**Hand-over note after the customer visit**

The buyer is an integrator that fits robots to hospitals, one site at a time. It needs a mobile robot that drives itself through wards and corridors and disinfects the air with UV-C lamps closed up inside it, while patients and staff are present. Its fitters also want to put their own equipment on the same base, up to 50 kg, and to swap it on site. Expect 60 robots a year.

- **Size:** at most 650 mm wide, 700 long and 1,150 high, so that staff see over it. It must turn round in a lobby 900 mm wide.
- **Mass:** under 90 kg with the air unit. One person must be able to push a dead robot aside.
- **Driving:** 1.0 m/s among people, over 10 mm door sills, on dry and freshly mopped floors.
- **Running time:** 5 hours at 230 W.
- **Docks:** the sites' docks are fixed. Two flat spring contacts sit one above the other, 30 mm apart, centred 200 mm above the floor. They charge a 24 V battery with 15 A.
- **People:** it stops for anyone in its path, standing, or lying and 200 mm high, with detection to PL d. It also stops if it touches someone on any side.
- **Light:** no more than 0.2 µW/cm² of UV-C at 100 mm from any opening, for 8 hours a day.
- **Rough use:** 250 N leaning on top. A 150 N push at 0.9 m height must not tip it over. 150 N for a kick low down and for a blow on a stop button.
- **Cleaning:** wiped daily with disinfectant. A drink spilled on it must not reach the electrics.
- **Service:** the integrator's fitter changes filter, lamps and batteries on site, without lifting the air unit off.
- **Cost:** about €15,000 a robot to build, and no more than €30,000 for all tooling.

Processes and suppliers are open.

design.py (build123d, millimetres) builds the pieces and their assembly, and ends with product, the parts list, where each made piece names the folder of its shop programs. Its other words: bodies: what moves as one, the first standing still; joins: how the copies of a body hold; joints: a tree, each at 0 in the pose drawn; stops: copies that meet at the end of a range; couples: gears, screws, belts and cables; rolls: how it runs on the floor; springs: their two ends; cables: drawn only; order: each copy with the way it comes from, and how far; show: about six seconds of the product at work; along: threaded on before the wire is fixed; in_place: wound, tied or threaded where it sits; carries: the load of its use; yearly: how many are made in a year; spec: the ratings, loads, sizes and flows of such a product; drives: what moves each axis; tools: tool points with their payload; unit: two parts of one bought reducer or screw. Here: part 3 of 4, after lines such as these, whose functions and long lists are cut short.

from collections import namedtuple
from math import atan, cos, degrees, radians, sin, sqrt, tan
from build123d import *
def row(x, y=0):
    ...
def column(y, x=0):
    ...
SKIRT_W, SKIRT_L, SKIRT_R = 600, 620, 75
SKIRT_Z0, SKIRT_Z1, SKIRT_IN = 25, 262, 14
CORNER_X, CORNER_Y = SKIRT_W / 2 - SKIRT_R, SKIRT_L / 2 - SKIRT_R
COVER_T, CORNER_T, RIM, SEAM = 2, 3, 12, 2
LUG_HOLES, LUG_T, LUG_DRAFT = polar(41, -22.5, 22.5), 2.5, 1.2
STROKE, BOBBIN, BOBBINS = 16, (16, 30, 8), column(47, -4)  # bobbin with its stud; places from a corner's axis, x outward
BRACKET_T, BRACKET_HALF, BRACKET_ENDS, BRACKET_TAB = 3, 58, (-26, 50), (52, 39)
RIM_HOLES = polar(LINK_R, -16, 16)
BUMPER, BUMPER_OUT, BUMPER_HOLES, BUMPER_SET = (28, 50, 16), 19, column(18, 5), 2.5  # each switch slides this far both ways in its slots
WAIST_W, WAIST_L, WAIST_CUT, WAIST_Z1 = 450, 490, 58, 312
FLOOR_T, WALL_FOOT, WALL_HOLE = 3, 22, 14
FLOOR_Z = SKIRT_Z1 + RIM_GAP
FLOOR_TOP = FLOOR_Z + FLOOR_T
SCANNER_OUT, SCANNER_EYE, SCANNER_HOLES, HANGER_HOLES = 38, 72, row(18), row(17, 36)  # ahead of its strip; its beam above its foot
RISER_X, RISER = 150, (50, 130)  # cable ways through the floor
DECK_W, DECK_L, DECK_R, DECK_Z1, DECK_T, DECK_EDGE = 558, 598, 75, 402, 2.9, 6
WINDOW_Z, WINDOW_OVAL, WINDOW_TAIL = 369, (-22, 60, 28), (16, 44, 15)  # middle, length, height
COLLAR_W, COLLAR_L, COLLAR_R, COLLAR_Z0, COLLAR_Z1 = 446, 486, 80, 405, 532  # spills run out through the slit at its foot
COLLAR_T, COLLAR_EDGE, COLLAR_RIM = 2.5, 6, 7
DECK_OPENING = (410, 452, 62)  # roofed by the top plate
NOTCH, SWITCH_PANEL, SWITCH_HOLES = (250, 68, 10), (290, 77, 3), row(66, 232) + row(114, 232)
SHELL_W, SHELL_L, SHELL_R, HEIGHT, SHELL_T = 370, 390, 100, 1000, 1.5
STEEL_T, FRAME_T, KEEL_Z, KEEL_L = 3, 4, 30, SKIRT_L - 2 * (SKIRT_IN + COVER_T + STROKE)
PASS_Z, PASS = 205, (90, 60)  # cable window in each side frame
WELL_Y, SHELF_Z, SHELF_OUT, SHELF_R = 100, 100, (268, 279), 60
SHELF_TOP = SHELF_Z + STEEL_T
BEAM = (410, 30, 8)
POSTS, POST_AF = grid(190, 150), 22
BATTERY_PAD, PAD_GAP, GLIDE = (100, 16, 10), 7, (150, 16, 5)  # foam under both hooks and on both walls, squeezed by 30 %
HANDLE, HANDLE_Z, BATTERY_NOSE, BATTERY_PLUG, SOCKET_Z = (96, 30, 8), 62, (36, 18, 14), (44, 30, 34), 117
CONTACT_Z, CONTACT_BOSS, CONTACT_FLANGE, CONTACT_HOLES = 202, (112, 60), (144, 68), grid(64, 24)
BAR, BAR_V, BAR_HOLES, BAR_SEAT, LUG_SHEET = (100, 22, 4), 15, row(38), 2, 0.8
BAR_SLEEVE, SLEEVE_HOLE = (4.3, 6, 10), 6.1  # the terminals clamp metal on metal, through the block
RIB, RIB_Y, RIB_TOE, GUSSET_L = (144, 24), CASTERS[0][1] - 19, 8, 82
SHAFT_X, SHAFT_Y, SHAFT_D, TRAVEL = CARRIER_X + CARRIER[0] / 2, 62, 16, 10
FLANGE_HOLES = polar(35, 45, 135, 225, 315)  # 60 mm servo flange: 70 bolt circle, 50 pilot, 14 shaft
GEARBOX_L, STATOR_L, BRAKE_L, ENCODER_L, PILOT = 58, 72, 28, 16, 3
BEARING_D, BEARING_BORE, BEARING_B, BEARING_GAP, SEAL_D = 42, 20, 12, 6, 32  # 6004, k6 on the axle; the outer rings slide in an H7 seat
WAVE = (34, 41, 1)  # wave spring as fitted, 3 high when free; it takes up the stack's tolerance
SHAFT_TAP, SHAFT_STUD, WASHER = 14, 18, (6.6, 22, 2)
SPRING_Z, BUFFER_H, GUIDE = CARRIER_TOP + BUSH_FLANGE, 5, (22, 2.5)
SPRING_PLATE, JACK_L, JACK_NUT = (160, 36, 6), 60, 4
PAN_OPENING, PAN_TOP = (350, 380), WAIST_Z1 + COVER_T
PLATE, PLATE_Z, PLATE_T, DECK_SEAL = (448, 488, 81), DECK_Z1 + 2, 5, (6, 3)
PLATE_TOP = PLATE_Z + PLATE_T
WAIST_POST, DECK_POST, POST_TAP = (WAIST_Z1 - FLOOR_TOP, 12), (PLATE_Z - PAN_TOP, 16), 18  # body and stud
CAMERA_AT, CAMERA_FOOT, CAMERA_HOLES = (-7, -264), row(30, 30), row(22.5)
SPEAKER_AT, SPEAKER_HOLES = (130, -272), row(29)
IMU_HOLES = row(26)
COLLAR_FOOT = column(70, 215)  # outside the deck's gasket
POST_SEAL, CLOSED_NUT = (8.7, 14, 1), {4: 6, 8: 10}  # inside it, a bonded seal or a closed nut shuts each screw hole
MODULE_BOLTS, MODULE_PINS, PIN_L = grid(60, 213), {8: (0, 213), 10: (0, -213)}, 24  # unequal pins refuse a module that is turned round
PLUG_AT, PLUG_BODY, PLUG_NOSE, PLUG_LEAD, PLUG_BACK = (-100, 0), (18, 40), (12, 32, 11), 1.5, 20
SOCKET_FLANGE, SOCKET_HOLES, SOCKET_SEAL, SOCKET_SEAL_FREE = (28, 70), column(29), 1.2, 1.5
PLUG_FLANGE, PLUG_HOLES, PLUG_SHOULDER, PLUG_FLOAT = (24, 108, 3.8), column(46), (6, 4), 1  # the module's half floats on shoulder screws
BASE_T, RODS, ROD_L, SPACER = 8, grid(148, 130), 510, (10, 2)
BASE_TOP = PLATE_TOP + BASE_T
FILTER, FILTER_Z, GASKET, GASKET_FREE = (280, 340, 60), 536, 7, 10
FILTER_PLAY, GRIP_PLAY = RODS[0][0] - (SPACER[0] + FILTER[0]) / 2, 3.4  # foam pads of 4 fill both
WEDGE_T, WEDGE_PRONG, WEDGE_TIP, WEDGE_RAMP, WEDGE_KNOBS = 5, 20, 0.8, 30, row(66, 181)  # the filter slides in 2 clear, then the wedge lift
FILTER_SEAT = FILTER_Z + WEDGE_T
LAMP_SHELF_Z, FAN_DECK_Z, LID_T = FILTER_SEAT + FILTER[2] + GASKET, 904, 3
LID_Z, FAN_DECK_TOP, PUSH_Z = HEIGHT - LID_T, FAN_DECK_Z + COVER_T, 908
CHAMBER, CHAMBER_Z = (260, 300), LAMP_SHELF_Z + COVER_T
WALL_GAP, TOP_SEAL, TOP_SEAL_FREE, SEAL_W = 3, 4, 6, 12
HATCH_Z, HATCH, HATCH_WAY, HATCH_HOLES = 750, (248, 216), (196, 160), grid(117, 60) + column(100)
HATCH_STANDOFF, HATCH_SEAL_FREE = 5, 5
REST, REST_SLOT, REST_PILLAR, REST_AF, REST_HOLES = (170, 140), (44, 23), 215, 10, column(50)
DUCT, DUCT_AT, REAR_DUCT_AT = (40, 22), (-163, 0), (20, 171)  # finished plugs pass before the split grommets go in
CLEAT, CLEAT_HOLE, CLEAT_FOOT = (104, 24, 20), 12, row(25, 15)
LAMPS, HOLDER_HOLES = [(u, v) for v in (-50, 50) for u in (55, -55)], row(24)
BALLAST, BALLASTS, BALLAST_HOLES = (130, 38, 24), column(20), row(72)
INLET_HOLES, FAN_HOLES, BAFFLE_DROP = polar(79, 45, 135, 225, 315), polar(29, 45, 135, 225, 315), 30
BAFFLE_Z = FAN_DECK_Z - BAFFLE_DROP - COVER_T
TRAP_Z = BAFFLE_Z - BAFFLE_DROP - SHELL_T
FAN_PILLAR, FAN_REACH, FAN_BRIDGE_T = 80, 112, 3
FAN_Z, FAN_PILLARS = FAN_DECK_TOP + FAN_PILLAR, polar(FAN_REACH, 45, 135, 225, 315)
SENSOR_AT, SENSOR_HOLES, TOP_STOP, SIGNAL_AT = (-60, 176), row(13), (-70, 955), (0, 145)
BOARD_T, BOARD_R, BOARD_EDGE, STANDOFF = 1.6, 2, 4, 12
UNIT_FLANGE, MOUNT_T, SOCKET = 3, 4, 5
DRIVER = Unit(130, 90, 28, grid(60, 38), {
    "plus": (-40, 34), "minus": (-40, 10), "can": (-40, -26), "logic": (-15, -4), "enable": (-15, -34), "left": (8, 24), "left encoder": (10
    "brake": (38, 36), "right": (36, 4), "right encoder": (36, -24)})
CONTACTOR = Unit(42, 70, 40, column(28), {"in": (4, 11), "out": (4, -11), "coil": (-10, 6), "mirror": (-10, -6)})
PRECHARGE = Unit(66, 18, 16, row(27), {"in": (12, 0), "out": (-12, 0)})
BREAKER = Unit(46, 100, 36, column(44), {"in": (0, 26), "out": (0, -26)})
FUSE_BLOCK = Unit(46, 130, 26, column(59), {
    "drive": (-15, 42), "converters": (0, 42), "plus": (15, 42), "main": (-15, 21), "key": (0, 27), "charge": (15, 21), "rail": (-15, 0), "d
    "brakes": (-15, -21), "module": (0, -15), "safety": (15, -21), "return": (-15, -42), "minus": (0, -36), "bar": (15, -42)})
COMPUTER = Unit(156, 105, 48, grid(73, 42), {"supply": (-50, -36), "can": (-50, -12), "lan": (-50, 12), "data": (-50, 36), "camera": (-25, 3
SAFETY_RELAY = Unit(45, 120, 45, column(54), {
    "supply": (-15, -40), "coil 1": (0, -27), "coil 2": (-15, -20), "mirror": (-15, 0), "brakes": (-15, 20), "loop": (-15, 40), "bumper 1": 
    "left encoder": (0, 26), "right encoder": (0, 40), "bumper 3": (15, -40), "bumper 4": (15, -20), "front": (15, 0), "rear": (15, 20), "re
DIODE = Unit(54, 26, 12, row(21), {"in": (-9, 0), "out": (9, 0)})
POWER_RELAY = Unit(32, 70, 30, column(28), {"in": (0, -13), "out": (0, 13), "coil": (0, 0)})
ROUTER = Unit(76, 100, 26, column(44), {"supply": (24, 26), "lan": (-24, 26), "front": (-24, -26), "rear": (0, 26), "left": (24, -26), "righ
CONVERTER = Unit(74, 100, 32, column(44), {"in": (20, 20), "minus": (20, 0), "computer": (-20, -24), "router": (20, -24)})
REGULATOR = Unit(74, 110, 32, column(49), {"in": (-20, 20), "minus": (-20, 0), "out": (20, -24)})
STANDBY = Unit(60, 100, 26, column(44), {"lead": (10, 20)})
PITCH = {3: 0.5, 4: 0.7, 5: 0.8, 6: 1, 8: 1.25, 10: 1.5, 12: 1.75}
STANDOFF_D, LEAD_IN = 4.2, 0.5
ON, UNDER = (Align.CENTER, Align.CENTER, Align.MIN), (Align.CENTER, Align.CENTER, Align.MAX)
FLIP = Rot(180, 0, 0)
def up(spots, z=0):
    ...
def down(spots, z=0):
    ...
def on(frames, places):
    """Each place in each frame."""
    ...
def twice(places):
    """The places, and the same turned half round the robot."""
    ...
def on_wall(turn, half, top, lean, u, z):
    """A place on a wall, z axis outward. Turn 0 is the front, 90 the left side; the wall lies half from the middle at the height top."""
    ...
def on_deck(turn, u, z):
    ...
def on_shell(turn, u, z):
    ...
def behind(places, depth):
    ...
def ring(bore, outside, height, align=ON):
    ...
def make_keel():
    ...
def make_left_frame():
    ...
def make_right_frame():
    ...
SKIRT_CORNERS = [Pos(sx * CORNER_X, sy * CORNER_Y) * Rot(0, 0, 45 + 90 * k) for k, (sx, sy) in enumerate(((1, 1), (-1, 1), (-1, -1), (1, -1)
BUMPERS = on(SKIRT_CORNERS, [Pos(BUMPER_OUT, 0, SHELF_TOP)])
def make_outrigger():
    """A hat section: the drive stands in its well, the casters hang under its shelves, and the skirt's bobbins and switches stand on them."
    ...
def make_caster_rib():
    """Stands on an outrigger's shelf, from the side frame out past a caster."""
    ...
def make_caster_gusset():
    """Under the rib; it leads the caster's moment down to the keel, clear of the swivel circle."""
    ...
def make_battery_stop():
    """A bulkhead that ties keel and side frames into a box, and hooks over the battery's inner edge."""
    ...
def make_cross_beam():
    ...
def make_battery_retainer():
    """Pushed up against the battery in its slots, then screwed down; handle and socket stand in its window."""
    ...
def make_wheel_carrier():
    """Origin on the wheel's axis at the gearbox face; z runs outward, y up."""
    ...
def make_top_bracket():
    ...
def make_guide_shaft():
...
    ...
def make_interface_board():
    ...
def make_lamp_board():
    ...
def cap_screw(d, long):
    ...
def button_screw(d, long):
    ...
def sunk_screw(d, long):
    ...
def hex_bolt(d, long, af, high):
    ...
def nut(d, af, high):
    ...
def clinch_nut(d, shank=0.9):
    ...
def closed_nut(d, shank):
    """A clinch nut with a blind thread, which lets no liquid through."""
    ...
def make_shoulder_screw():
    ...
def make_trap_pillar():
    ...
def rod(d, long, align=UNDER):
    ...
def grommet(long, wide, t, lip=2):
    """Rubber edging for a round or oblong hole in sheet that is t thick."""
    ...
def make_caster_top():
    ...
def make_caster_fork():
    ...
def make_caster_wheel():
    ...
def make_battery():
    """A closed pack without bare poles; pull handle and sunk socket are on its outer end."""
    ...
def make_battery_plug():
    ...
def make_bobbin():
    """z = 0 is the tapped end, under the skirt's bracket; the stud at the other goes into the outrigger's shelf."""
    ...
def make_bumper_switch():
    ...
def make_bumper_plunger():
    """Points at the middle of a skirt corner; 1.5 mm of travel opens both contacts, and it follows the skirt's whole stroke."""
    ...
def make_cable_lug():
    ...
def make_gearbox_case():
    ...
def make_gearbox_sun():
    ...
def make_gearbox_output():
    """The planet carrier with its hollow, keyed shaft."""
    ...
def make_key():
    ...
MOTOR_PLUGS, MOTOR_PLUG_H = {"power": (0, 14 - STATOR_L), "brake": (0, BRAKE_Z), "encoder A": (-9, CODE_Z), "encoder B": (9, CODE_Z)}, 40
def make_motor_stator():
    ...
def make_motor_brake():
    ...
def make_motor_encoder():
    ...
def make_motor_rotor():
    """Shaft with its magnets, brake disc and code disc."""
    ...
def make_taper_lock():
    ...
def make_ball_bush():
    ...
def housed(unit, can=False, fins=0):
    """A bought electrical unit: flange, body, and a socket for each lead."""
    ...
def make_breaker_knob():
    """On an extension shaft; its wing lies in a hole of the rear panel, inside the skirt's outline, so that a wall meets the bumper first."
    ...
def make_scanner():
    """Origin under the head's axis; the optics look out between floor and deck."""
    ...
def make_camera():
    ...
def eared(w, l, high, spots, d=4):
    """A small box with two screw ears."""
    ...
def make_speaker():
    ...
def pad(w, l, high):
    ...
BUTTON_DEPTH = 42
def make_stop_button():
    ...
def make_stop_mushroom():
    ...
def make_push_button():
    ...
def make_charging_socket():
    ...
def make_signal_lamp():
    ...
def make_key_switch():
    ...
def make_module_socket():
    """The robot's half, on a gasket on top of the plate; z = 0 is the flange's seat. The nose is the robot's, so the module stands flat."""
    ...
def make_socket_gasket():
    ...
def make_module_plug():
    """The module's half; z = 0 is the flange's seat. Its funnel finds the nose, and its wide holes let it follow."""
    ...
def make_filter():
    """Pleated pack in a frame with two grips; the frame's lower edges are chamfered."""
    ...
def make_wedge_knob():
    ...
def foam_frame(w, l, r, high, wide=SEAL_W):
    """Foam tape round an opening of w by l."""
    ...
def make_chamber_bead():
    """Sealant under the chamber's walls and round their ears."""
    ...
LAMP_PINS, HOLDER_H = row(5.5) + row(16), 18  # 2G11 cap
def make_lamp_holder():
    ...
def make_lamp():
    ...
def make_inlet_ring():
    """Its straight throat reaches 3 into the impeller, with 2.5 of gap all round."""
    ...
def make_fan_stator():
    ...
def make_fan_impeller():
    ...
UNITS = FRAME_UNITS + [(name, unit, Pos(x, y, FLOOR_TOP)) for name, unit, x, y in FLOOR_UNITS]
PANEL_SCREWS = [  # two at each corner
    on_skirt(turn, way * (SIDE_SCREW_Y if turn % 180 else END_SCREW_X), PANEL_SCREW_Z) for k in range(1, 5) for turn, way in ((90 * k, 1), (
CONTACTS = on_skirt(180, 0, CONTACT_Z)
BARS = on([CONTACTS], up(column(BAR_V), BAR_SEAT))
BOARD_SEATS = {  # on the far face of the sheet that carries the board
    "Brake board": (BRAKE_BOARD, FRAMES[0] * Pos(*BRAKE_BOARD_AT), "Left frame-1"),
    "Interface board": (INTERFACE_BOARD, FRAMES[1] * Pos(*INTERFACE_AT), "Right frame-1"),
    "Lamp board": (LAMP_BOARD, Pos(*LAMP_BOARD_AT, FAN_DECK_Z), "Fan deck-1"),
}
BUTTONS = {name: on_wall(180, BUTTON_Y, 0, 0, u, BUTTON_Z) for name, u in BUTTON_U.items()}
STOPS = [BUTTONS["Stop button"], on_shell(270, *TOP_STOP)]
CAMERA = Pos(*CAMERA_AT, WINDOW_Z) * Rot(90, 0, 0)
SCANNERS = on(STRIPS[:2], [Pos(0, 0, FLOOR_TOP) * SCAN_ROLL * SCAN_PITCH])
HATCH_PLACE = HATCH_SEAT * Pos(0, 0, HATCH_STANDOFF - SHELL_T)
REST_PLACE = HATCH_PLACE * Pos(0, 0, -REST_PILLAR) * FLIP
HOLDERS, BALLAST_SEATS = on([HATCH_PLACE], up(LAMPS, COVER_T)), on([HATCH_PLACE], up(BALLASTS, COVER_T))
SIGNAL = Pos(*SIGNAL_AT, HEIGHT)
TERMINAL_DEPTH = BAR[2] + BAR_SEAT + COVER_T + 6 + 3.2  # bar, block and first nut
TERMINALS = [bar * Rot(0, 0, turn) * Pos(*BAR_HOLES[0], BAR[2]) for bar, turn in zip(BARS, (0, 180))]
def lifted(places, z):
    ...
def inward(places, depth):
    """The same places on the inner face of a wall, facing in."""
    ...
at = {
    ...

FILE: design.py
    "Skirt corner": SKIRT_CORNERS,
    "Corner screw": on(SKIRT_CORNERS, up(LUG_HOLES, BRACKET_TOP + LUG_T)),
    "Rim link": lifted(SKIRT_CORNERS, SKIRT_Z1 - CORNER_T - COVER_T),
    "Rim screw": on(SKIRT_CORNERS, up(RIM_HOLES, SKIRT_Z1)),
    "Peg screw": lifted(on(SKIRT_CORNERS, PEGS), SKIRT_Z1 - CORNER_T),
    "Skirt bracket": lifted(SKIRT_CORNERS, BRACKET_Z),
    "Skirt nut": [place for k, corner in enumerate(SKIRT_CORNERS) for place in on([corner], down(LUG_HOLES, BRACKET_Z)) + inward(PANEL_SCREWS[2 * k:2 * k + 2], COVER_T + BRACKET_T)],
    "Bobbin": on(SKIRT_CORNERS, up(BOBBINS, BRACKET_Z)),
    "Bobbin nut": on(SKIRT_CORNERS[::3] + SKIRT_CORNERS[1:3], down(BOBBINS, SHELF_Z)),
    "Bobbin screw": on(SKIRT_CORNERS, up(BOBBINS, BRACKET_TOP)),
    "Front panel": [Pos(0, -SKIRT_L / 2, SKIRT_Z1)],
    "Rear panel": [Pos(0, SKIRT_L / 2, SKIRT_Z1) * Rot(0, 0, 180)],
    "Side panel": twice([Pos(SKIRT_W / 2, 0, SKIRT_Z1) * Rot(0, 0, 90)]),
    "Panel screw": PANEL_SCREWS,
    "Contact block": [CONTACTS],
    "Charging bar": BARS,
    "Bar sleeve": on(BARS, up(BAR_HOLES, -BAR_SLEEVE[2])),
    "Terminal screw": TERMINALS,
    "Bar screw": on(TERMINALS, [Pos(-2 * BAR_HOLES[0][0], 0)]),
    "Cable lug": inward(TERMINALS, TERMINAL_DEPTH),
    "Terminal nut": inward(TERMINALS, TERMINAL_DEPTH + LUG_SHEET),
    "Block screw": on([CONTACTS], up(CONTACT_HOLES)),
    "Contact nut": inward(on([CONTACTS], on(up(column(BAR_V)), up(BAR_HOLES)) + up(CONTACT_HOLES)), COVER_T + 6),
    "Waist floor": [Pos(0, 0, FLOOR_Z)],
    "Floor nut": on(lifted(FLOOR_NUTS, FLOOR_Z), [FLIP]) + lifted(HANGERS, FLOOR_TOP),
    "Hanger screw": on(lifted(HANGERS, FLOOR_Z - COVER_T), [FLIP]),
    "Floor grommet": on(up(row(RISER_X), FLOOR_Z), [Rot(0, 0, 90)]),
    "End wall": lifted(END_WALLS, FLOOR_TOP),
    "Side wall": lifted(SIDE_WALLS, FLOOR_TOP),
    "Corner strip": lifted(STRIPS, FLOOR_TOP),
    "Wall screw": lifted(WALL_HOLES + STRIP_HOLES, FLOOR_TOP + COVER_T),
    "Scanner bracket": lifted(STRIPS[:2], FLOOR_TOP),
    "Scanner": SCANNERS,
    "Scanner screw": on(SCANNERS, down(SCANNER_HOLES, -COVER_T)),
    "Inertial unit": [Pos(0, 0, FLOOR_TOP)],
    "Inertial screw": up(IMU_HOLES, FLOOR_TOP + UNIT_FLANGE),
    "Waist post": up(POSTS, FLOOR_TOP),
    "Deck pan": [Pos(0, 0, WAIST_Z1)],
    "Pan nut": on(lifted(PAN_NUTS, WAIST_Z1), [FLIP]) + inward(DECK_SCREWS, DECK_T + COVER_T) + inward(TIE_SCREWS, 2 * COVER_T),
    "Tie screw": TIE_SCREWS,
    "Camera bracket": [Pos(*CAMERA_AT, PAN_TOP)],
    "Camera": [CAMERA],
    "Camera screw": on([CAMERA], down(CAMERA_HOLES, -COVER_T)),
    "Speaker": [Pos(*SPEAKER_AT, PAN_TOP)],
    "Pan screw": lifted(PAN_NUTS[:2], PAN_TOP + COVER_T) + lifted(PAN_NUTS[2:4], PAN_TOP + UNIT_FLANGE),
    "Deck post": up(POSTS, PAN_TOP),
    "Top plate": [Pos(0, 0, PLATE_Z)],
    "Module nut": down(MODULE_BOLTS, PLATE_Z),
    "Module pin": up([MODULE_PINS[8]], PLATE_Z),
    "Key pin": up([MODULE_PINS[10]], PLATE_Z),
    "Deck gasket": down([(0, 0)], PLATE_Z),
    "Socket nut": on(up([PLUG_AT]), down(SOCKET_HOLES, PLATE_Z)),
    "Socket gasket": up([PLUG_AT], PLATE_TOP),
    "Module socket": up([PLUG_AT], PLATE_TOP + SOCKET_SEAL),
    "Socket screw": on(up([PLUG_AT], PLATE_TOP + SOCKET_SEAL), up(SOCKET_HOLES, UNIT_FLANGE)),
    "Plug screw": on(up([PLUG_AT], BASE_TOP), up(PLUG_HOLES)),
    "Post washer": up(POSTS, PLATE_TOP),
    "Post screw": up(POSTS, PLATE_TOP + POST_SEAL[2]),
    "Deck cover": [Pos(0, 0, WAIST_Z1)],
    "Window": [on_deck(0, 0, WINDOW_Z)],
    "Antenna": inward([on_deck(turn, 0, WINDOW_Z) for turn in (90, 270)], DECK_T),
    "Switch panel": [Pos(0, 0, PAN_TOP)],
    "Switch screw": up(SWITCH_HOLES, PAN_TOP + SWITCH_PANEL[2]),
    "Stop button": STOPS,
    "Key switch": [BUTTONS["Key switch"]],
    "Push button": [BUTTONS["Start button"], BUTTONS["Brake button"]],
    "Charging socket": [BUTTONS["Charging socket"]],
    "Signal lamp": [SIGNAL],
    "Button nut": inward(BUTTONS.values(), SWITCH_PANEL[2]) + inward(STOPS[1:], SHELL_T) + inward([SIGNAL], LID_T),
    "Deck screw": DECK_SCREWS,
    "Collar bracket": twice([Pos(0, 0, PLATE_TOP)]),
    "Collar nut": inward(COLLAR_SCREWS, COLLAR_T + COVER_T),
    "Foot screw": twice(up(COLLAR_FOOT, PLATE_TOP + COVER_T)),
    "Collar": [Pos(0, 0, COLLAR_Z0)],
    "Collar screw": COLLAR_SCREWS,
    "Module base": [Pos(0, 0, PLATE_TOP)],
    "Module plug": up([PLUG_AT], BASE_TOP),
    "Module bolt": up(MODULE_BOLTS, BASE_TOP),
    "Shell cleat": lifted(CLEATS, BASE_TOP),
    "Cleat nut": inward(CLEAT_SCREWS, SHELL_T + COVER_T),
    "Cleat screw": on(CLEATS, up(CLEAT_FOOT, BASE_TOP + COVER_T)),
    "Tie rod": up(RODS, PLATE_TOP + 0.5 + ROD_L),
    "Intake spacer": up(RODS, BASE_TOP),
    "Filter spacer": up(RODS, FILTER_Z),
    "Chamber spacer": up(RODS, CHAMBER_Z + SHELL_T),
    "Shelf": [Pos(0, 0, FILTER_Z) * FLIP, Pos(0, 0, LAMP_SHELF_Z)],

    "Lip nut": inward(SHELL_SCREWS + DOOR_SCREWS[:2] + UPPER_NUTS[:4] + DOOR_SCREWS[2:] + UPPER_NUTS[4:], SHELL_T + COVER_T),
    "Duct grommet": [Pos(0, 0, z) * DUCTS[0] for z in (FILTER_Z - COVER_T, LAMP_SHELF_Z, FAN_DECK_Z)],
    "Fan grommet": lifted(DUCTS[1:], FAN_DECK_Z),
    "Filter": [Pos(0, 0, FILTER_SEAT)],
    "Filter gasket": [Pos(0, 0, FILTER_SEAT + FILTER[2])],
    "Filter pad": twice([on_wall(90, FILTER[0] / 2, 0, 0, u, FILTER_SEAT + FILTER[2] / 2) for _, u in RODS[:2]] + behind([on_shell(0, 0, FILTER_SEAT + FILTER[2] / 2)], SHELL_T + GRIP_PLAY)),
    "Filter wedge": [Pos(0, 0, FILTER_Z)],
    "Wedge knob": up(WEDGE_KNOBS, FILTER_SEAT),
    "Knob screw": down(WEDGE_KNOBS, FILTER_Z),
    "Reflector": [Pos(0, 0, CHAMBER_Z)],
    "Rear reflector": [Pos(0, 0, CHAMBER_Z) * Rot(0, 0, 180)],
    "Lap nut": inward(LAP_SEATS, 2 * SHELL_T),
    "Lap screw": LAP_SEATS,
    "Chamber bead": [Pos(0, 0, CHAMBER_Z)],
    "Chamber gasket": down([(0, 0)], FAN_DECK_Z),
    "Hatch standoff": on([HATCH_SEAT], up(HATCH_HOLES, -SHELL_T)),
    "Lamp hatch": [HATCH_PLACE],
    "Hatch gasket": [HATCH_PLACE * FLIP],
    "Hatch screw": on([HATCH_PLACE], up(HATCH_HOLES, COVER_T)),
    "Rest pillar": on([HATCH_PLACE], down(REST_HOLES)),
    "Lamp rest": [REST_PLACE],
    "Lamp grommet": on([REST_PLACE], up(LAMPS)),
    "Rest screw": on([HATCH_PLACE], up(REST_HOLES, COVER_T)) + on([REST_PLACE], up(REST_HOLES, SHELL_T)),
    "Lamp holder": inward(HOLDERS, COVER_T),
    "Holder screw": on(HOLDERS, up(HOLDER_HOLES)),
    "Lamp": inward(HOLDERS, COVER_T + HOLDER_H),
    "Ballast": BALLAST_SEATS,
    "Ballast nut": inward(on(BALLAST_SEATS, up(BALLAST_HOLES)), COVER_T),
    "Ballast screw": on(BALLAST_SEATS, up(BALLAST_HOLES, UNIT_FLANGE)),
    "Fan deck": [Pos(0, 0, FAN_DECK_Z)],
    "Inlet ring": [Pos(0, 0, FAN_DECK_TOP)],
    "Baffle pillar": down(INLET_HOLES, FAN_DECK_Z),
    "Light baffle": down([(0, 0)], BAFFLE_Z + COVER_T),
    "Trap pillar": down(INLET_HOLES, BAFFLE_Z),
    "Light trap": [Pos(0, 0, TRAP_Z)],
    "Baffle screw": up(INLET_HOLES, FAN_DECK_TOP + 1.5) + down(INLET_HOLES, TRAP_Z),
    "Door sensor": down([SENSOR_AT], FAN_DECK_Z),
    "Sensor nut": on([Pos(*SENSOR_AT)], up(SENSOR_HOLES, FAN_DECK_TOP)),
    "Sensor screw": on([Pos(*SENSOR_AT)], down(SENSOR_HOLES, FAN_DECK_Z - UNIT_FLANGE)),
    "Door magnet": inward([on_shell(180, -SENSOR_AT[0], FAN_DECK_Z - 10)], SHELL_T),
    "Fan pillar": up(FAN_PILLARS, FAN_DECK_TOP),
    "Fan bridge": [Pos(0, 0, FAN_Z)],
    "Pillar screw": down(FAN_PILLARS, FAN_DECK_Z) + up(FAN_PILLARS, FAN_Z + FAN_BRIDGE_T),
    "Fan screw": up(FAN_HOLES, FAN_Z + FAN_BRIDGE_T),
    "Lid post": up(RODS, FAN_DECK_TOP),
    "Lid": [Pos(0, 0, LID_Z)],
    "Lid screw": up(RODS, HEIGHT),
    "Shell": [Pos(0, 0, BASE_TOP)],
    "Shell screw": SHELL_SCREWS + CLEAT_SCREWS + UPPER_SCREWS,
    "Door screw": DOOR_SCREWS,
}
SAME_PLACE = {
    "Caster top": ["Caster fork"], "Bearing inner ring": ["Bearing outer ring"], "Stop button": ["Stop mushroom"], "Fan bridge": ["Fan stator", "Fan impeller"], "Shell": ["Door"],
    "Breaker": ["Breaker knob"], "Bumper switch": ["Bumper plunger"],
    "Gearbox case": ["Gearbox sun", "Gearbox output", "Motor stator", "Motor rotor", "Motor brake", "Motor encoder"],
}
at |= {name: at[first] for first, names in SAME_PLACE.items() for name in names}


def copies(name, piece):
    return [place * piece for place in at[name]]


# Wiring. A lead is a list of corners; it leaves each corner on an arc of 3.2 diameters.
# Leads come finished, each with its own keyed plug, and are tied to the frames every 150 mm; plugs and ties are not drawn

def lead(d, colour, *corners, start="frame"):
    corners = [Vector(c) for c in corners]
    ways = [(b - a).normalized() for a, b in zip(corners, corners[1:])]
    points = [(corners[0], ways[0])]
    for corner, before, after in zip(corners[1:], ways, ways[1:]):
        if (turn := before.get_angle(after)) > 1:
            back = 3.2 * d * tan(radians(turn) / 2)
            points += [(corner - before * back, before), (corner + after * back, after)]
    points.append((corners[-1], ways[-1]))
    return {"d": d, "finish": f"{colour} rubber", "through": [[start if k < 3 else "frame", [round(v, 1) for v in p], [round(v, 3) for v in w]] for k, (p, w) in enumerate(points)]}


def spot(place, x=0, y=0, z=0):
    return (place * Pos(x, y, z)).position


def plug(name, socket, lane, copy=1):
    """From a socket straight out to a lane: on a side frame that far from the robot's middle, elsewhere that high."""
    if name in BOARD_SEATS:
        place, unit, depth = at[name][0], BOARD_SEATS[name][0], BOARD_T
    else:
        place, unit, depth = [(place, u, u.depth + SOCKET) for other, u, place in UNITS if other == name][copy - 1]
    p = spot(place, *unit.plugs[socket], depth)
    return [p, Vector(p.X, p.Y, lane) if place.z_axis.direction.Z > 0.5 else Vector(lane if p.X > 0 else -lane, p.Y, p.Z)]


def slot(x, k, j):
    """Column k and row j of the bundle that runs through the frames' windows."""
    return Vector(x, 12 * k, PASS_Z + 12 * j)


def jumper(d, colour, a, b):
    return lead(d, colour, *a, *b[::-1])


def across(d, colour, a, b, k, j):
    return lead(d, colour, *a, slot(a[-1].X, k, j), slot(b[-1].X, k, j), *b[::-1])


def upward(d, colour, a, y, b):
    """From a side frame through the floor's riser at y into the waist or the deck."""
    return lead(d, colour, *a, (a[-1].X, y, a[-1].Z), (a[-1].X, y, b[-1].Z), *b[::-1])


def round_end(d, colour, a, y, b):
    """Round the end of the battery bay."""
    return lead(d, colour, *a, (a[-1].X, y, a[-1].Z), (b[1].X, y, a[-1].Z), *b[::-1])


def motor_lead(d, colour, side, socket, sweep, k, j, b):
    """Up from the motor, in a slack bow for the suspension's travel, and out by a frame's window."""
    u, z = MOTOR_PLUGS[socket]
    p = spot(at["Motor stator"][side], u, MOTOR_PLUG_H, z)
    knee, way = p + (0, 0, 3.5 * d), slot(sweep, k, j)
    return lead(d, colour, p, knee, (sweep, way.Y, knee.Z + 8), way, slot(b[1].X, k, j), *b[::-1], start=f"{SIDES[side]} carrier")


def pole(battery, v, lane):
    """From a battery's plug round the left frame's end; the bend gives enough to pull the plug."""
    p = spot(at["Battery plug"][battery], z=BATTERY_PLUG[2] - 9) + (BATTERY_PLUG[0] / 2, 0, v)
    return [p, Vector(lane, p.Y, p.Z)]


def forward(a, run, drop):
    """A short way forward along its lane, under the leads of the next sockets."""
    return [*a, a[-1] - (0, run, drop)]


def past_bracket(a):
    """Level until it is clear of the skirt's bracket, which moves with the bumper."""
    return [*a, Vector(a[-1].X, (1 if a[-1].Y > 0 else -1) * (CORNER_Y - STROKE), a[-1].Z)]


def battery_lead(colour, a, b):
    """Over the skirt's brackets, then low along the left frame."""
    dips = [(p.X, (1 if p.Y > 0 else -1) * min(abs(p.Y) - 45, RIB_Y - 50), LOW_LANE - 6) for p in (a[1], b[1])]
    return lead(7, colour, *a, *dips, *b[::-1])


def bumper(k, lane):
    """From the back of a corner's switch, between caster nut and bobbin, and over the rib."""
    sx, sy = (1 if v > 0 else -1 for v in tuple(BUMPERS[k].position)[:2])
    p, bend = (spot(BUMPERS[k], -BUMPER[0] / 2 - back, sx * sy * BUMPER_HOLES[0][1], BUMPER[2] / 2) for back in (0, 12))
    return [p, bend, Vector(sx * lane, bend.Y, p.Z), Vector(sx * lane, sy * (RIB_Y + 6), LOW_LANE), Vector(sx * lane, sy * (RIB_Y - 10), LOW_LANE)]


def button(name, v=0):
    return [spot(BUTTONS[name], 0, v, -BUTTON_DEPTH - z) for z in (0, 40)]


def scanner_lead(k, u, z, lane=None):
    p = spot(at["Scanner"][k], u)
    return [p, spot(at["Scanner"][k], u, 0, z - p.Z), *([Vector(lane if p.X > 0 else -lane, 0.7 * p.Y, z)] if lane else [])]


def bar_lead(colour, k, b):
    """From a charging bar's lug, in a loop that lets the rear panel be set aside."""
    p = spot(at["Cable lug"][k], 16, 0, 3)
    x = 76 if p.X > 0 else -76
    return lead(5, colour, p, (x, p.Y, p.Z), (x, 284, 112), (b[1].X, 284, 112), *b[::-1])


def module_lead(d, y, b):
    """From the module's plug up the ducts to the lamp board."""
    p, top = PLUG_END + (0, y, 0), b[1].Z
    return lead(d, "black", p, p + (0, 0, 25), (DUCT_X, y, p.Z + 60), (DUCT_X, y, top), (-110, -110, top), *b[::-1])


def round_fan(b, x, u):
    """From the lamp board round the fan's left side, and down through the rear grommet."""
    down_x, down_y, top = REAR_DUCT_AT[0] + u, REAR_DUCT_AT[1], b[1].Z
    return [*b, (x, -90, top), (x, 100, top), (down_x, down_y, top), (down_x, down_y, FAN_DECK_Z - 34)]


def ballast_lead(socket, k, x, u):
    """It is unplugged at the ballast before the cassette comes out."""
    p = spot(at["Ballast"][k], -BALLAST[0] / 2, 12 - 24 * (1 - k), 14)
    return lead(4, "grey", *round_fan(plug("Lamp board", socket, 940 + 6 * k), x + 10, u), (x, p.Y, FAN_DECK_Z - 54 + 8 * k), (x, p.Y, p.Z), p)


def lamp_lead(u, v):
    """On the hatch, from a ballast's end in a loop to a holder's back."""
    (su, sv), z = (1 if c > 0 else -1 for c in (u, v)), COVER_T + 15
    corners = [(su * BALLAST[0] / 2, sv * 27, z), (su * 92, sv * 27, z), (su * 92, v, z), (u, v, z), (u, v, 0)]
    return lead(3.5, "white", *[spot(HATCH_PLACE, *c) for c in corners])


SIDES, FRAME_NAMES = ("left", "right"), ("Left frame-1", "Right frame-1")
DUCT_X, LOW_LANE = DUCT_AT[0], SHELF_TOP + RIB[1] + 5
SOCKET_END, PLUG_END = spot(at["Module socket"][0], z=-PLUG_BACK), spot(at["Module plug"][0], z=PLUG_BACK)
CAMERA_END, FAN_END, STOP_END, SIGNAL_END = spot(CAMERA, -45, 0, 12), spot(at["Fan stator"][0], 0, -38, -5), spot(STOPS[1], z=-BUTTON_DEPTH), spot(SIGNAL, z=-BUTTON_DEPTH)
SPEAKER_END, IMU_END, SENSOR_END = spot(at["Speaker"][0], z=20), spot(at["Inertial unit"][0], z=16), spot(at["Door sensor"][0], z=18)


def straight(p, z):
    return [p, Vector(p.X, p.Y, z)]


def antenna(k):
    p = spot(at["Antenna"][k], z=5)
    return [p, Vector(0.8 * p.X, p.Y, p.Z)]


def named(name, *numbers):
    return [f"{name}-{k}" for k in numbers or range(1, len(at[name]) + 1)]


def half(side, *names):
    """The copies that belong to one drive: 0 left, 1 right."""
    return [copy for name in names for n in [len(at[name]) // 2] for copy in named(name)[side * n:side * n + n]]


def way_of(copy):
    name, _, k = copy.rpartition("-")
    return [round(v, 4) for v in at[name][int(k) - 1].z_axis.direction]


def put(copies, travel, way=None, back=False):
    """One step for each direction: each copy comes along its own z axis, or against it, unless a way is given."""
    steps = {}
    for copy in named(copies) if isinstance(copies, str) else copies:
        steps.setdefault(tuple(way or [-v if back else v for v in way_of(copy)]), []).append(copy)
    return [{"put": some, "from": list(w), "travel": travel} for w, some in steps.items()]


def group(name, steps, travel=None, way=(0, 0, 1), path=None):
    return [{"group": name, "steps": steps}, {"put": [f"@{name}"], **({"path": path} if path else {"from": list(way), "travel": travel})}]


def pairs(copies, others, how):
    """Joins the copies, in equal shares, to the others."""
    return [[copy, others[k * len(others) // len(copies)], how] for k, copy in enumerate(copies)]


def drive_steps(side):
    """The unit is built on the bench. The bearings are pressed on by their inner rings, then slide into the carrier."""
    out, mine = 1 - 2 * side, lambda *names: half(side, *names)
    inner, outer, nuts = mine("Bearing inner ring"), mine("Bearing outer ring"), mine("Jack nut")
    axle = [{"put": mine("Axle")}, *put([inner[0], outer[0]], 40, back=True), *put([inner[1], outer[1]], 60), *put(mine("Key"), 15)]
    wheel = [{"put": mine("Wheel hub")}, {"put": mine("Tread"), "in_place": "poured"}]
    jack = [{"put": mine("Top bracket")}, *put(mine("Jack bolt"), 70), *put(nuts[:1], 65), *put(nuts[1:2], 65), *put(mine("Spring plate"), 60, back=True), *put(nuts[2:], 55)]
    steps = [
        {"put": mine("Wheel carrier")}, *group(f"{SIDES[side]} axle", axle, 90, (-out, 0, 0)), *put(mine("Lip seal"), 45), *put(mine("Wave spring"), 30, back=True),
        *put(mine("Gearbox case", "Gearbox sun", "Gearbox output"), 40, back=True), *put(mine("Gearbox screw"), 60),
        *put(mine("Motor stator", "Motor rotor", "Motor brake", "Motor encoder"), 40, back=True), *put(mine("Motor screw"), 130),
        *group(f"{SIDES[side]} wheel", wheel, 45, (out, 0, 0)), *put(mine("Taper lock"), 40), *put(mine("Hub cap"), 25), *put(mine("Cap screw"), 25),
        *put(mine("Ball bush"), 110), *put(mine("Bush screw"), 50), *put(mine("Guide shaft"), 130), *put(mine("Lower buffer"), 25),
        *put(mine("Shaft washer"), 20), *put(mine("Shaft screw"), 25),
        *put(mine("Upper buffer"), 125), *put(mine("Spring guide"), 120), *put(mine("Spring"), 135), *group(f"{SIDES[side]} jack", jack, 150), *put(mine("Shaft nut"), 25),
    ]
    return [*group(f"{SIDES[side]} drive", steps, path=[[0, 0, 8], [out * 320, 0, 0]]), *put(mine("Bracket screw"), 160)]


def board_steps(k, name):
    return [*put(name, 30), *put(named("Board screw")[4 * k:4 * k + 4], 30)]


def tapped(d, spots, z0, z1):
    return [{"male": False, "d": d, "pitch": PITCH[d], "from": [x, y, z0], "to": [x, y, z1]} for x, y in spots]


def post_threads(long, thread):
    return [{"male": True, "d": 8, "pitch": PITCH[8], "from": [0, 0, -thread], "to": [0, 0, 0]}, *tapped(8, [(0, 0)], long, long - POST_TAP)]


def made(name, material, finish, **more):
    return {name: {"folder": name.lower().replace(" ", "_"), "material": material, "finish": finish, **more}}


def bought(name, what, finish, grams, material="steel", **more):
    return {name: {"bought": what, "finish": finish, "material": material, "grams": grams, **more}}


STEEL, SHEET, ALLOY = "mild steel S235", "aluminium 5052-H32", "aluminium 6061-T6"
GREY, TURQUOISE, DARK, MATT = "#d2d0ca paint", "#62d0b4 paint", "#2c2e30 paint", "black paint"
MOTOR = "brushless servo motor, 60 mm flange, 24 V 300 W 0.95 Nm, with 1.47 Nm holding brake and 10000-count safety encoder, SIL 2, PL d, with two isolated outputs"
GEARBOX = "planetary gearbox 8:1, 60 mm, hollow keyed output"
CASTER = "twin-wheel swivel caster 75 mm, M12 stem, 80 kg"
FAN = "external-rotor brushless motor with radial fan 190 mm, 24 V 40 W, with speed signal"
STOP = "emergency stop button 22 mm, two NC contacts, 24 V 3 A"
PANEL_THREAD = [{"male": True, "d": 22, "pitch": 1, "from": [0, 0, 0], "to": [0, 0, -16]}]
LIMIT = "safety limit switch with telescopic spring plunger, 5 N, opens at 1.5 of 18 mm, two NC contacts, 24 V 1 A"
POWER = "power relay 40 A, coil 18 to 32 V"
MAIN_SWITCH = "DC circuit breaker and main switch 80 A with extension shaft and knob"
# Screws on the wheels, drives and chassis, the posts and the tie rods go in with medium thread locker; covers and hatches without.
STANDARD = {
    "ISO4762 M3x6": ["Board screw", "Hatch screw", "Camera screw"], "ISO4762 M3x8": ["Holder screw"], "ISO4762 M3x4": ["Peg screw"], "ISO7380 M3x6": ["Rim screw"],
    "ISO4762 M4x8": ["Unit screw", "Switch screw", "Hanger screw"], "ISO4762 M4x10": ["Bush screw", "Floor screw"],
    "ISO4762 M5x8": ["Retainer screw", "Scanner screw"], "ISO4762 M5x16": ["Motor screw"], "ISO4762 M5x40": ["Gearbox screw"], "ISO4762 M6x12": ["Bracket screw", "Shaft screw"], "ISO4762 M8x20": ["Module bolt"],
    "ISO7380 M4x6": ["Lap screw", "Shell screw", "Door screw"], "ISO7380 M4x10": ["Inertial screw", "Baffle screw", "Fan screw", "Rest screw", "Bumper screw"], "ISO7380 M4x12": ["Block screw", "Socket screw"],
    "ISO7380 M4x8": ["Wall screw", "Tie screw", "Pan screw", "Deck screw", "Collar screw", "Foot screw", "Cleat screw", "Ballast screw", "Sensor screw"],
    "ISO7380 M5x8": ["Panel screw", "Corner screw", "Bobbin screw"], "ISO7380 M5x12": ["Pillar screw"], "ISO7380 M6x12": ["Cap screw"], "ISO7380 M8x20": ["Post screw"],
    "ISO10642 M4x12": ["Lid screw", "Knob screw"], "ISO10642 M4x20": ["Bar screw"], "ISO10642 M4x25": ["Terminal screw"], f"ISO4017 M8x{JACK_L}": ["Jack bolt"],
    "ISO4032 M4": ["Contact nut"], "ISO4035 M8": ["Jack nut"], "ISO10511 M4": ["Terminal nut"], "ISO7040 M10": ["Shaft nut"], "ISO7040 M12": ["Caster nut"],
    "CLINCH M4": ["Floor nut", "Pan nut", "Collar nut", "Cleat nut", "Lip nut", "Ballast nut", "Lap nut", "Sensor nut"], "CLINCH M5": ["Skirt nut", "Bobbin nut", "Retainer nut"], "CLINCH M6": ["Bracket nut"],
    f"STANDOFF M3x{STANDOFF}": ["Standoff"], f"STANDOFF M3x{HATCH_STANDOFF}": ["Hatch standoff"],
    f"ISO2338 8x{PIN_L}": ["Module pin"], f"ISO2338 10x{PIN_L}": ["Key pin"], f"ROD M5x{ROD_L}": ["Tie rod"], "BEARING 6004": ["Bearing inner ring", "Bearing outer ring"],
}
BLACK_SCREWS = ("Panel screw", "Deck screw", "Collar screw")


if __name__ == "__main__":
    assembly = Compound(children=[
        *copies("Keel", make_keel()),  # Keel
        *copies("Left frame", make_left_frame()),  # Left frame
        *copies("Right frame", make_right_frame()),  # Right frame
        *copies("Outrigger", make_outrigger()),  # Outrigger
        *copies("Caster rib", make_caster_rib()),  # Caster rib
        *copies("Caster gusset", make_caster_gusset()),  # Caster gusset
        *copies("Battery stop", make_battery_stop()),  # Battery stop
        *copies("Cross beam", make_cross_beam()),  # Cross beam
        *copies("Frame grommet", grommet(*PASS, FRAME_T)),  # Frame grommet
        *copies("Caster top", make_caster_top()),  # Caster top
        *copies("Caster fork", make_caster_fork()),  # Caster fork
        *copies("Caster wheel", make_caster_wheel()),  # Caster wheel
        *copies("Caster nut", nut(12, 18, 14.4)),  # Caster nut
        *copies("Wheel carrier", make_wheel_carrier()),  # Wheel carrier
        *copies("Axle", make_axle()),  # Axle
        *copies("Key", make_key()),  # Key
        *copies("Bearing inner ring", ring(BEARING_BORE, 27, BEARING_B)),  # Bearing inner ring
        *copies("Bearing outer ring", ring(27.1, BEARING_D, BEARING_B)),  # Bearing outer ring
        *copies("Wave spring", ring(*WAVE)),  # Wave spring
        *copies("Lip seal", ring(BEARING_BORE, SEAL_D, 5)),  # Lip seal
        *copies("Gearbox case", make_gearbox_case()),  # Gearbox case
        *copies("Gearbox sun", make_gearbox_sun()),  # Gearbox sun
        *copies("Gearbox output", make_gearbox_output()),  # Gearbox output
        *copies("Gearbox screw", cap_screw(5, 40)),  # Gearbox screw
        *copies("Motor stator", make_motor_stator()),  # Motor stator
        *copies("Motor rotor", make_motor_rotor()),  # Motor rotor
        *copies("Motor brake", make_motor_brake()),  # Motor brake
        *copies("Motor encoder", make_motor_encoder()),  # Motor encoder
        *copies("Motor screw", cap_screw(5, 16)),  # Motor screw
        *copies("Wheel hub", make_wheel_hub()),  # Wheel hub
        *copies("Tread", make_tread()),  # Tread
        *copies("Taper lock", make_taper_lock()),  # Taper lock
        *copies("Hub cap", make_hub_cap()),  # Hub cap
        *copies("Cap screw", button_screw(6, 12)),  # Cap screw
        *copies("Ball bush", make_ball_bush()),  # Ball bush
        *copies("Bush screw", cap_screw(4, 10)),  # Bush screw
        *copies("Guide shaft", make_guide_shaft()),  # Guide shaft
        *copies("Shaft washer", ring(*WASHER)),  # Shaft washer
        *copies("Shaft screw", cap_screw(6, 12)),  # Shaft screw
        *copies("Lower buffer", ring(SHAFT_D - 0.5, 22, BUFFER_H)),  # Lower buffer
        *copies("Upper buffer", ring(SHAFT_D - 0.5, 22, BUFFER_H)),  # Upper buffer
        *copies("Spring", make_spring()),  # Spring
        *copies("Spring guide", make_spring_guide()),  # Spring guide
        *copies("Spring plate", make_spring_plate()),  # Spring plate
        *copies("Jack bolt", hex_bolt(8, JACK_L, 13, 5.3)),  # Jack bolt
        *copies("Jack nut", nut(8, 13, JACK_NUT)),  # Jack nut
        *copies("Top bracket", make_top_bracket()),  # Top bracket
        *copies("Shaft nut", nut(10, 16, 11.4)),  # Shaft nut
        *copies("Bracket nut", clinch_nut(6)),  # Bracket nut
        *copies("Bracket screw", cap_screw(6, 12)),  # Bracket screw
        *copies("Battery", make_battery()),  # Battery
        *copies("Battery pad", pad(*BATTERY_PAD)),  # Battery pad
        *copies("Battery plug", make_battery_plug()),  # Battery plug
        *copies("Glide strip", pad(*GLIDE)),  # Glide strip
        *copies("Battery retainer", make_battery_retainer()),  # Battery retainer
        *copies("Retainer screw", cap_screw(5, 8)),  # Retainer screw
        *copies("Retainer nut", clinch_nut(5)),  # Retainer nut
        *copies("Motor driver", housed(DRIVER)),  # Motor driver
        *copies("Contactor", housed(CONTACTOR, can=True)),  # Contactor
        *copies("Precharge resistor", housed(PRECHARGE)),  # Precharge resistor
        *copies("Breaker", housed(BREAKER)),  # Breaker
        *copies("Breaker knob", make_breaker_knob()),  # Breaker knob
        *copies("Fuse block", housed(FUSE_BLOCK)),  # Fuse block
        *copies("Computer", housed(COMPUTER, fins=8)),  # Computer
        *copies("Safety relay", housed(SAFETY_RELAY)),  # Safety relay
        *copies("Router", housed(ROUTER)),  # Router
        *copies("Converter", housed(CONVERTER)),  # Converter
        *copies("Regulator", housed(REGULATOR)),  # Regulator
        *copies("Standby battery", housed(STANDBY)),  # Standby battery
        *copies("Main relay", housed(POWER_RELAY)),  # Main relay
        *copies("Charge relay", housed(POWER_RELAY)),  # Charge relay
        *copies("Charge diode", housed(DIODE)),  # Charge diode
        *copies("Unit screw", cap_screw(4, 8)),  # Unit screw
        *copies("Floor screw", cap_screw(4, 10)),  # Floor screw
        *copies("Bumper switch", make_bumper_switch()),  # Bumper switch
        *copies("Bumper plunger", make_bumper_plunger()),  # Bumper plunger
        *copies("Bumper screw", button_screw(4, 10)),  # Bumper screw
        *copies("Brake board", make_brake_board()),  # Brake board
        *copies("Interface board", make_interface_board()),  # Interface board
        *copies("Lamp board", make_lamp_board()),  # Lamp board
        *copies("Standoff", ring(3, STANDOFF_D, STANDOFF)),  # Standoff
        *copies("Board screw", cap_screw(3, 6)),  # Board screw
        *copies("Skirt corner", make_skirt_corner()),  # Skirt corner
        *copies("Corner screw", button_screw(5, 8)),  # Corner screw
        *copies("Rim link", make_rim_link()),  # Rim link
        *copies("Rim screw", button_screw(3, 6)),  # Rim screw
        *copies("Peg screw", cap_screw(3, 4)),  # Peg screw
        *copies("Skirt bracket", make_skirt_bracket()),  # Skirt bracket
        *copies("Skirt nut", clinch_nut(5)),  # Skirt nut
        *copies("Bobbin", make_bobbin()),  # Bobbin
        *copies("Bobbin nut", clinch_nut(5)),  # Bobbin nut
        *copies("Bobbin screw", button_screw(5, 8)),  # Bobbin screw
        *copies("Front panel", make_front_panel()),  # Front panel
        *copies("Rear panel", make_rear_panel()),  # Rear panel
        *copies("Side panel", make_side_panel()),  # Side panel
        *copies("Panel screw", button_screw(5, 8)),  # Panel screw
        *copies("Contact block", make_contact_block()),  # Contact block
        *copies("Charging bar", make_charging_bar()),  # Charging bar
        *copies("Bar sleeve", ring(*BAR_SLEEVE)),  # Bar sleeve
        *copies("Bar screw", sunk_screw(4, 20)),  # Bar screw
        *copies("Terminal screw", sunk_screw(4, 25)),  # Terminal screw
        *copies("Cable lug", make_cable_lug()),  # Cable lug
        *copies("Terminal nut", nut(4, 7, 5)),  # Terminal nut
        *copies("Block screw", button_screw(4, 12)),  # Block screw
        *copies("Contact nut", nut(4, 7, 3.2)),  # Contact nut
        *copies("Waist floor", make_waist_floor()),  # Waist floor
        *copies("Floor nut", clinch_nut(4)),  # Floor nut
        *copies("Floor grommet", grommet(RISER[1], RISER[0], FLOOR_T)),  # Floor grommet
        *copies("End wall", make_end_wall()),  # End wall
        *copies("Side wall", make_side_wall()),  # Side wall
        *copies("Corner strip", make_corner_strip()),  # Corner strip
        *copies("Wall screw", button_screw(4, 8)),  # Wall screw
        *copies("Tie screw", button_screw(4, 8)),  # Tie screw
        *copies("Scanner bracket", make_scanner_bracket()),  # Scanner bracket
        *copies("Scanner", make_scanner()),  # Scanner
        *copies("Scanner screw", cap_screw(5, 8)),  # Scanner screw
        *copies("Hanger screw", cap_screw(4, 8)),  # Hanger screw
        *copies("Inertial unit", eared(38, 30, 16, IMU_HOLES)),  # Inertial unit
        *copies("Inertial screw", button_screw(4, 10)),  # Inertial screw
        *copies("Waist post", make_waist_post()),  # Waist post
        *copies("Deck pan", make_deck_pan()),  # Deck pan
        *copies("Pan nut", clinch_nut(4)),  # Pan nut
        *copies("Camera bracket", make_camera_bracket()),  # Camera bracket
        *copies("Camera", make_camera()),  # Camera
        *copies("Camera screw", cap_screw(3, 6)),  # Camera screw
        *copies("Speaker", make_speaker()),  # Speaker
        *copies("Pan screw", button_screw(4, 8)),  # Pan screw
        *copies("Deck post", make_deck_post()),  # Deck post
        *copies("Top plate", make_top_plate()),  # Top plate
        *copies("Module nut", closed_nut(8, 2)),  # Module nut
        *copies("Module pin", rod(8, PIN_L, ON)),  # Module pin
        *copies("Key pin", rod(10, PIN_L, ON)),  # Key pin
        *copies("Deck gasket", foam_frame(DECK_OPENING[0] + 1, DECK_OPENING[1] + 1, DECK_OPENING[2] + 0.5, *DECK_SEAL[::-1])),  # Deck gasket
        *copies("Socket nut", closed_nut(4, 1.4)),  # Socket nut
        *copies("Socket gasket", make_socket_gasket()),  # Socket gasket
        *copies("Module socket", make_module_socket()),  # Module socket
        *copies("Socket screw", button_screw(4, 12)),  # Socket screw
        *copies("Post washer", ring(*POST_SEAL)),  # Post washer
        *copies("Post screw", button_screw(8, 20)),  # Post screw
        *copies("Deck cover", make_deck_cover()),  # Deck cover
        *copies("Window", make_window()),  # Window
        *copies("Antenna", pad(80, 18, 5)),  # Antenna
        *copies("Switch panel", make_switch_panel()),  # Switch panel
        *copies("Switch screw", cap_screw(4, 8)),  # Switch screw
        *copies("Stop button", make_stop_button()),  # Stop button

        *copies("Stop mushroom", make_stop_mushroom()),  # Stop mushroom
        *copies("Key switch", make_key_switch()),  # Key switch
        *copies("Push button", make_push_button()),  # Push button
        *copies("Charging socket", make_charging_socket()),  # Charging socket
        *copies("Signal lamp", make_signal_lamp()),  # Signal lamp
        *copies("Button nut", nut(22, 28, 5)),  # Button nut
        *copies("Deck screw", button_screw(4, 8)),  # Deck screw
        *copies("Collar bracket", make_collar_bracket()),  # Collar bracket
        *copies("Foot screw", button_screw(4, 8)),  # Foot screw
        *copies("Collar", make_collar()),  # Collar
        *copies("Collar screw", button_screw(4, 8)),  # Collar screw
        *copies("Collar nut", clinch_nut(4)),  # Collar nut
        *copies("Module base", make_module_base()),  # Module base
        *copies("Module plug", make_module_plug()),  # Module plug
        *copies("Plug screw", make_shoulder_screw()),  # Plug screw
        *copies("Module bolt", cap_screw(8, 20)),  # Module bolt
        *copies("Shell cleat", make_shell_cleat()),  # Shell cleat
        *copies("Cleat nut", clinch_nut(4)),  # Cleat nut
        *copies("Cleat screw", button_screw(4, 8)),  # Cleat screw
        *copies("Tie rod", rod(5, ROD_L)),  # Tie rod
        *copies("Intake spacer", make_intake_spacer()),  # Intake spacer
        *copies("Filter spacer", make_filter_spacer()),  # Filter spacer
        *copies("Chamber spacer", make_chamber_spacer()),  # Chamber spacer
        *copies("Shelf", make_shelf()),  # Shelf
        *copies("Lip nut", clinch_nut(4)),  # Lip nut
        *copies("Duct grommet", grommet(*DUCT, COVER_T, 7)),  # Duct grommet
        *copies("Fan grommet", grommet(*DUCT, COVER_T, 8.5)),  # Fan grommet
        *copies("Filter", make_filter()),  # Filter
        *copies("Filter gasket", foam_frame(FILTER[0] - 2 * SEAL_W - 4, FILTER[1] - 2 * SEAL_W - 4, 3, GASKET_FREE)),  # Filter gasket
        *copies("Filter pad", pad(30, 8, FILTER_PLAY + 1)),  # Filter pad
        *copies("Filter wedge", make_filter_wedge()),  # Filter wedge
        *copies("Wedge knob", make_wedge_knob()),  # Wedge knob
        *copies("Knob screw", sunk_screw(4, 12)),  # Knob screw
        *copies("Reflector", make_reflector()),  # Reflector
        *copies("Rear reflector", make_rear_reflector()),  # Rear reflector
        *copies("Lap nut", clinch_nut(4)),  # Lap nut
        *copies("Lap screw", button_screw(4, 6)),  # Lap screw
        *copies("Chamber bead", make_chamber_bead()),  # Chamber bead
        *copies("Chamber gasket", foam_frame(CHAMBER[0] - SEAL_W, CHAMBER[1] - SEAL_W, 2, TOP_SEAL_FREE)),  # Chamber gasket
        *copies("Hatch standoff", ring(3, STANDOFF_D, HATCH_STANDOFF)),  # Hatch standoff
        *copies("Lamp hatch", make_lamp_hatch()),  # Lamp hatch
        *copies("Hatch gasket", foam_frame(HATCH_WAY[0] + 4, HATCH_WAY[1] + 4, 12, HATCH_SEAL_FREE)),  # Hatch gasket
        *copies("Hatch screw", cap_screw(3, 6)),  # Hatch screw
        *copies("Rest pillar", make_rest_pillar()),  # Rest pillar
        *copies("Lamp rest", make_lamp_rest()),  # Lamp rest
        *copies("Lamp grommet", grommet(*REST_SLOT, SHELL_T)),  # Lamp grommet
        *copies("Rest screw", button_screw(4, 10)),  # Rest screw
        *copies("Lamp holder", make_lamp_holder()),  # Lamp holder
        *copies("Holder screw", cap_screw(3, 8)),  # Holder screw
        *copies("Lamp", make_lamp()),  # Lamp
        *copies("Ballast", eared(*BALLAST, BALLAST_HOLES)),  # Ballast
        *copies("Ballast nut", clinch_nut(4)),  # Ballast nut
        *copies("Ballast screw", button_screw(4, 8)),  # Ballast screw
        *copies("Fan deck", make_fan_deck()),  # Fan deck
        *copies("Inlet ring", make_inlet_ring()),  # Inlet ring
        *copies("Baffle pillar", nut(4, 7, BAFFLE_DROP)),  # Baffle pillar
        *copies("Light baffle", make_light_baffle()),  # Light baffle
        *copies("Trap pillar", make_trap_pillar()),  # Trap pillar
        *copies("Light trap", make_light_trap()),  # Light trap
        *copies("Baffle screw", button_screw(4, 10)),  # Baffle screw
        *copies("Door sensor", eared(16, 22, 18, SENSOR_HOLES)),  # Door sensor
        *copies("Sensor nut", clinch_nut(4)),  # Sensor nut
        *copies("Sensor screw", button_screw(4, 8)),  # Sensor screw
        *copies("Door magnet", pad(25, 13, 4)),  # Door magnet
        *copies("Lid post", make_lid_post()),  # Lid post
        *copies("Lid", make_lid()),  # Lid
        *copies("Fan pillar", nut(5, 8, FAN_PILLAR)),  # Fan pillar
        *copies("Fan bridge", make_fan_bridge()),  # Fan bridge
        *copies("Pillar screw", button_screw(5, 12)),  # Pillar screw
        *copies("Fan stator", make_fan_stator()),  # Fan stator
        *copies("Fan impeller", make_fan_impeller()),  # Fan impeller
        *copies("Fan screw", button_screw(4, 10)),  # Fan screw
        *copies("Lid screw", sunk_screw(4, 12)),  # Lid screw
        *copies("Shell", make_shell()),  # Shell
        *copies("Shell screw", button_screw(4, 6)),  # Shell screw
        *copies("Door", make_door()),  # Door
        *copies("Door screw", button_screw(4, 6)),  # Door screw
    ])

product = {
    "name": "Hospital disinfection mobile robot",
    "yearly": 60,
    "pieces": {
        **made("Keel", STEEL, DARK), **made("Left frame", STEEL, DARK), **made("Right frame", STEEL, DARK), **made("Outrigger", STEEL, DARK),
        **made("Caster rib", STEEL, DARK), **made("Caster gusset", STEEL, DARK), **made("Battery stop", STEEL, DARK), **made("Cross beam", STEEL, DARK, threads=tapped(8, row(POSTS[0][0]), BEAM[2], 0)), **made("Battery retainer", STEEL, "zinc steel"),
        **made("Wheel carrier", ALLOY, "aluminium"), **made("Top bracket", STEEL, "zinc steel"), **made("Guide shaft", "hardened shaft steel", "steel"),
        **made("Spring", "spring steel", "blackened steel"), **made("Spring guide", "acetal (POM)", "white plastic"), **made("Spring plate", ALLOY, "aluminium"), **made("Axle", "steel C45", "blackened steel"),
        **made("Wheel hub", ALLOY, "aluminium"), **made("Tread", "rubber", "#55585a rubber"), **made("Hub cap", ALLOY, "aluminium"),
        **made("Skirt corner", "ABS", "#d2d0ca plastic"), **made("Front panel", SHEET, GREY), **made("Rear panel", SHEET, GREY), **made("Side panel", SHEET, GREY),
        **made("Skirt bracket", SHEET, "aluminium"), **made("Rim link", STEEL, "zinc steel"), **made("Contact block", "acetal (POM)", "black plastic"), **made("Charging bar", "copper", "nickel"),
        **made("Waist floor", SHEET, TURQUOISE), **made("End wall", SHEET, TURQUOISE), **made("Side wall", SHEET, TURQUOISE), **made("Corner strip", SHEET, "#1f5a4a paint"),
        **made("Scanner bracket", STEEL, "zinc steel"), **made("Waist post", ALLOY, "aluminium", threads=post_threads(*WAIST_POST)), **made("Deck post", ALLOY, "aluminium", threads=post_threads(*DECK_POST)),
        **made("Deck pan", SHEET, GREY), **made("Camera bracket", STEEL, "zinc steel"), **made("Top plate", ALLOY, DARK),
        **made("Deck cover", "ABS", "#d2d0ca plastic"), **made("Window", "acrylic", "#151815 plastic"), **made("Collar", "ABS", "#d2d0ca plastic"), **made("Collar bracket", STEEL, "zinc steel"),
        **made("Module base", ALLOY, "aluminium"), **made("Shelf", SHEET, "aluminium"), **made("Fan deck", SHEET, MATT), **made("Reflector", SHEET, "aluminium"), **made("Rear reflector", SHEET, "aluminium"),
        **made("Shell cleat", STEEL, "zinc steel"), **made("Lamp hatch", SHEET, "aluminium"), **made("Lamp rest", SHEET, "aluminium"), **made("Switch panel", SHEET, GREY),
        **made("Light baffle", SHEET, MATT), **made("Light trap", SHEET, MATT), **made("Intake spacer", ALLOY, "aluminium"), **made("Filter spacer", ALLOY, "aluminium"), **made("Chamber spacer", ALLOY, "aluminium"),
        **made("Filter wedge", "acetal (POM)", "white plastic"), **made("Rest pillar", ALLOY, "aluminium"), **made("Fan bridge", SHEET, "aluminium"),
        **made("Lid post", ALLOY, "aluminium"), **made("Lid", SHEET, GREY), **made("Shell", SHEET, GREY), **made("Door", SHEET, GREY),
        **made("Brake board", "FR4", "green plastic"), **made("Interface board", "FR4", "green plastic"), **made("Lamp board", "FR4", "green plastic"),
        **{name: {"bought": size, **({"finish": "blackened steel"} if name in BLACK_SCREWS else {})} for size, names in STANDARD.items() for name in names},
        **bought("Caster top", CASTER, "zinc steel", 200, threads=[{"male": True, "d": 12, "pitch": PITCH[12], "from": [0, 0, 0], "to": [0, 0, 20]}]),
        **bought("Caster fork", CASTER, "zinc steel", 280), **bought("Caster wheel", CASTER, "grey rubber", 220, "PA6"),
        **bought("Motor stator", MOTOR, "black paint", 900), **bought("Motor rotor", MOTOR, "steel", 450), **bought("Motor brake", MOTOR, "dark grey paint", 350), **bought("Motor encoder", MOTOR, "black plastic", 90),
        **bought("Gearbox case", GEARBOX, "steel", 700, threads=tapped(5, FLANGE_HOLES, 0, 14) + tapped(5, FLANGE_HOLES, GEARBOX_L, GEARBOX_L - 10)),
        **bought("Gearbox sun", GEARBOX, "steel", 60), **bought("Gearbox output", GEARBOX, "steel", 190),
        **bought("Key", "parallel key DIN 6885 A 5x5x16", "steel", 3), **bought("Lip seal", "shaft seal 20x32x5 NBR", "black rubber", 5, "rubber NBR"),
